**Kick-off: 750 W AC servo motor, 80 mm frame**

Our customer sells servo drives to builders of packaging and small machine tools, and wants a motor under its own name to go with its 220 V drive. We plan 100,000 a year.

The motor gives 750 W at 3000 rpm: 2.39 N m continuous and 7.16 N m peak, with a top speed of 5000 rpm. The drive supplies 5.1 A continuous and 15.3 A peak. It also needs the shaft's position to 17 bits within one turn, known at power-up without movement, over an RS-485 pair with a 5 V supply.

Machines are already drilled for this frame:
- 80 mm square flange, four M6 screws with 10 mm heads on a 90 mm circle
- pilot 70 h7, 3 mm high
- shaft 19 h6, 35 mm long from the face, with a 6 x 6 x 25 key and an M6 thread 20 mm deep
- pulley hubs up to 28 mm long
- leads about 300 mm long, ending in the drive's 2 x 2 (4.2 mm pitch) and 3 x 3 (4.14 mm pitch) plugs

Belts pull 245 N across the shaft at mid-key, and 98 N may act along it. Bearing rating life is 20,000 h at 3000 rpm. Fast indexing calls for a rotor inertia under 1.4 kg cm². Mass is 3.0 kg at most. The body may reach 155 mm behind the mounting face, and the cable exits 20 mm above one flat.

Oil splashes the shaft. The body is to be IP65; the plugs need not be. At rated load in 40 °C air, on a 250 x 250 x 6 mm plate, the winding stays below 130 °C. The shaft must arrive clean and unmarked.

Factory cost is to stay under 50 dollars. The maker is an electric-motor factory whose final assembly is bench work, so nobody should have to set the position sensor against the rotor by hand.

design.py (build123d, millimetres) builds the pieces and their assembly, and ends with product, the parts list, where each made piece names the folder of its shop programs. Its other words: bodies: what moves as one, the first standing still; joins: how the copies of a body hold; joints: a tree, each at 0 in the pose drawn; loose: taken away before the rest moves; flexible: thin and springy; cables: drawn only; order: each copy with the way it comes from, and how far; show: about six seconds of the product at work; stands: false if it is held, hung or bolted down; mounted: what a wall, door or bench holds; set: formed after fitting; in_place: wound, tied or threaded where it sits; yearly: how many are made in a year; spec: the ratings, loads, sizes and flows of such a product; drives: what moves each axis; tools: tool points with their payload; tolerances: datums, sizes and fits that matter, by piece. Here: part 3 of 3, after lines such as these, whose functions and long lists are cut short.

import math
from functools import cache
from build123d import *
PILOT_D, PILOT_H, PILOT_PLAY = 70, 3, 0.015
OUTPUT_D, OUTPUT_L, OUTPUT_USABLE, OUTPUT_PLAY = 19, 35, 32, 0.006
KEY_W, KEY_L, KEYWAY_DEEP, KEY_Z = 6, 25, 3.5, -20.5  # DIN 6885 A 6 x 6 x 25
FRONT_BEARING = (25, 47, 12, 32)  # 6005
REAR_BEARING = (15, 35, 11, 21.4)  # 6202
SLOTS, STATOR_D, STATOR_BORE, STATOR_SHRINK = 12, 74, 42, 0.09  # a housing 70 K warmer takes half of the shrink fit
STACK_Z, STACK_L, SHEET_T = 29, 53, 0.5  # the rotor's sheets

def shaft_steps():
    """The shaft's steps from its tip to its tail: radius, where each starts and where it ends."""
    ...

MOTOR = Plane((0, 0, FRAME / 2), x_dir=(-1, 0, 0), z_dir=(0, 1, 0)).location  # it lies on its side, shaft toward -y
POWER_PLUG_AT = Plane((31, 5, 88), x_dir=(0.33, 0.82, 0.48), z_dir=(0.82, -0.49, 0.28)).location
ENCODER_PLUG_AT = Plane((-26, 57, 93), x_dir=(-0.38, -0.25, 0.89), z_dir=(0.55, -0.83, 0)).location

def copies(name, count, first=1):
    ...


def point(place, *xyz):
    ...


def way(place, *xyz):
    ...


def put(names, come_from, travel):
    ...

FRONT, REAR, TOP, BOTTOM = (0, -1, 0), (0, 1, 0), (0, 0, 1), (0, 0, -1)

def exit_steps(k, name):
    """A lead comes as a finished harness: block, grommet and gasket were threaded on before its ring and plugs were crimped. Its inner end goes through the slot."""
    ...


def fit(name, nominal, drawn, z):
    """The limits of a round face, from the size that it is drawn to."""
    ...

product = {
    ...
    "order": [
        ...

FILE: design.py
        {"group": "encoder", "steps": [
            {"put": ["Encoder housing-1"]}, put("Spring mount-1", FRONT, 10), put(copies("Mount screw", 2), FRONT, 12),
            put(copies("Detector dowel", 2), REAR, 8), put("Detector board-1", REAR, 5), put(copies("Board header", 2), REAR, 5),
            {"group": "spindle", "steps": [
                {"put": ["Encoder hub-1"]}, put(["Encoder bearing outer ring-2", "Encoder bearing inner ring-2"], FRONT, 14), put(["Bearing spacer-1", "Encoder wave washer-1"], FRONT, 10),
                put(["Encoder bearing outer ring-1", "Encoder bearing inner ring-1"], FRONT, 8), put("Code disc-1", REAR, 8)]},
            put("@spindle", REAR, 20), put("Dust ring-1", REAR, 10),
            put("Encoder board-1", REAR, 6), put(copies("Board screw", 2), REAR, 14), put("Board socket-1", REAR, 5), put("Emitter-1", REAR, 8)]},
        # The hub needs no clocking: with direct current in the winding, the angle that the encoder reads is stored in it as the poles' zero. The shaft's tip is held for the screw.
        put("@encoder", REAR, 15), put("Hub screw-1", REAR, 22), put(copies("Wing washer", 2), REAR, 25), put(copies("Wing screw", 2), REAR, 30),
        {"group": "cover", "steps": [{"put": ["Encoder cover-1"]}, *exit_steps(2, "Encoder")]},
        put("Board plug-1", TOP, 8),  # the cover waits beside it on the cores' slack
        put("@cover", REAR, 32), put(copies("Lock washer", 4, 5), REAR, 8), put(copies("Cover screw", 4), REAR, 46),
        put("Power plug-1", way(POWER_PLUG_AT, 0, 0, 1), 10), put("Encoder plug-1", way(ENCODER_PLUG_AT, 0, 0, 1), 10),
        put("Key-1", TOP, 8), put("Rear label-1", REAR, 3), put("Side label-1", (1, 0, 0), 3), put("Shaft cap-1", FRONT, 35),
    ],
    "show": [
        {"move": {"cap": 45}, "seconds": 1},
        {"move": {"shaft": 90}, "seconds": 0.5}, {"move": {"shaft": -90}, "seconds": 0.7},
        {"move": {"shaft": 1080}, "seconds": 2.3, "steady": True}, {"move": {"shaft": 720}, "seconds": 1}, {"move": {"cap": 0}, "seconds": 0.8},
    ],
    "stands": False, "mounted": ["Housing-1"],
    "tolerances": {
        # the stator's seat is held close, so that the hot housing keeps its grip and the cold one doesn't yield
        "Housing": {"features": [fit("stator seat", STATOR_D, STATOR_D, STACK_Z + STACK_L / 2), fit("pilot", PILOT_D, PILOT_D - PILOT_PLAY, -PILOT_H / 2)]},
        "Shaft": {"features": [fit(name, nominal, 2 * r, (start + end) / 2) for name, nominal in [("output", OUTPUT_D), ("front journal", FRONT_BEARING[0]), ("rear journal", REAR_BEARING[0])]
                               for r, start, end in [shaft_steps()[name]]]},
    },
    "spec": {
        "grams": 3000, "volts": 220, "watts": 750, "ip": 65,  # IP65 holds for the body, with the leads in their grommets, and not for the two plugs
        "mates": [["Housing-1", "PCD 90"], ["Shaft-1", "M6"]],
        "loads": [{"on": "Shaft-1", "newtons": 245, "way": [0, 0, -1], "at": point(MOTOR, 0, 0, KEY_Z)}, {"on": "Shaft-1", "newtons": 98, "way": REAR, "at": point(MOTOR, 0, 0, -OUTPUT_L)}],
    },
}
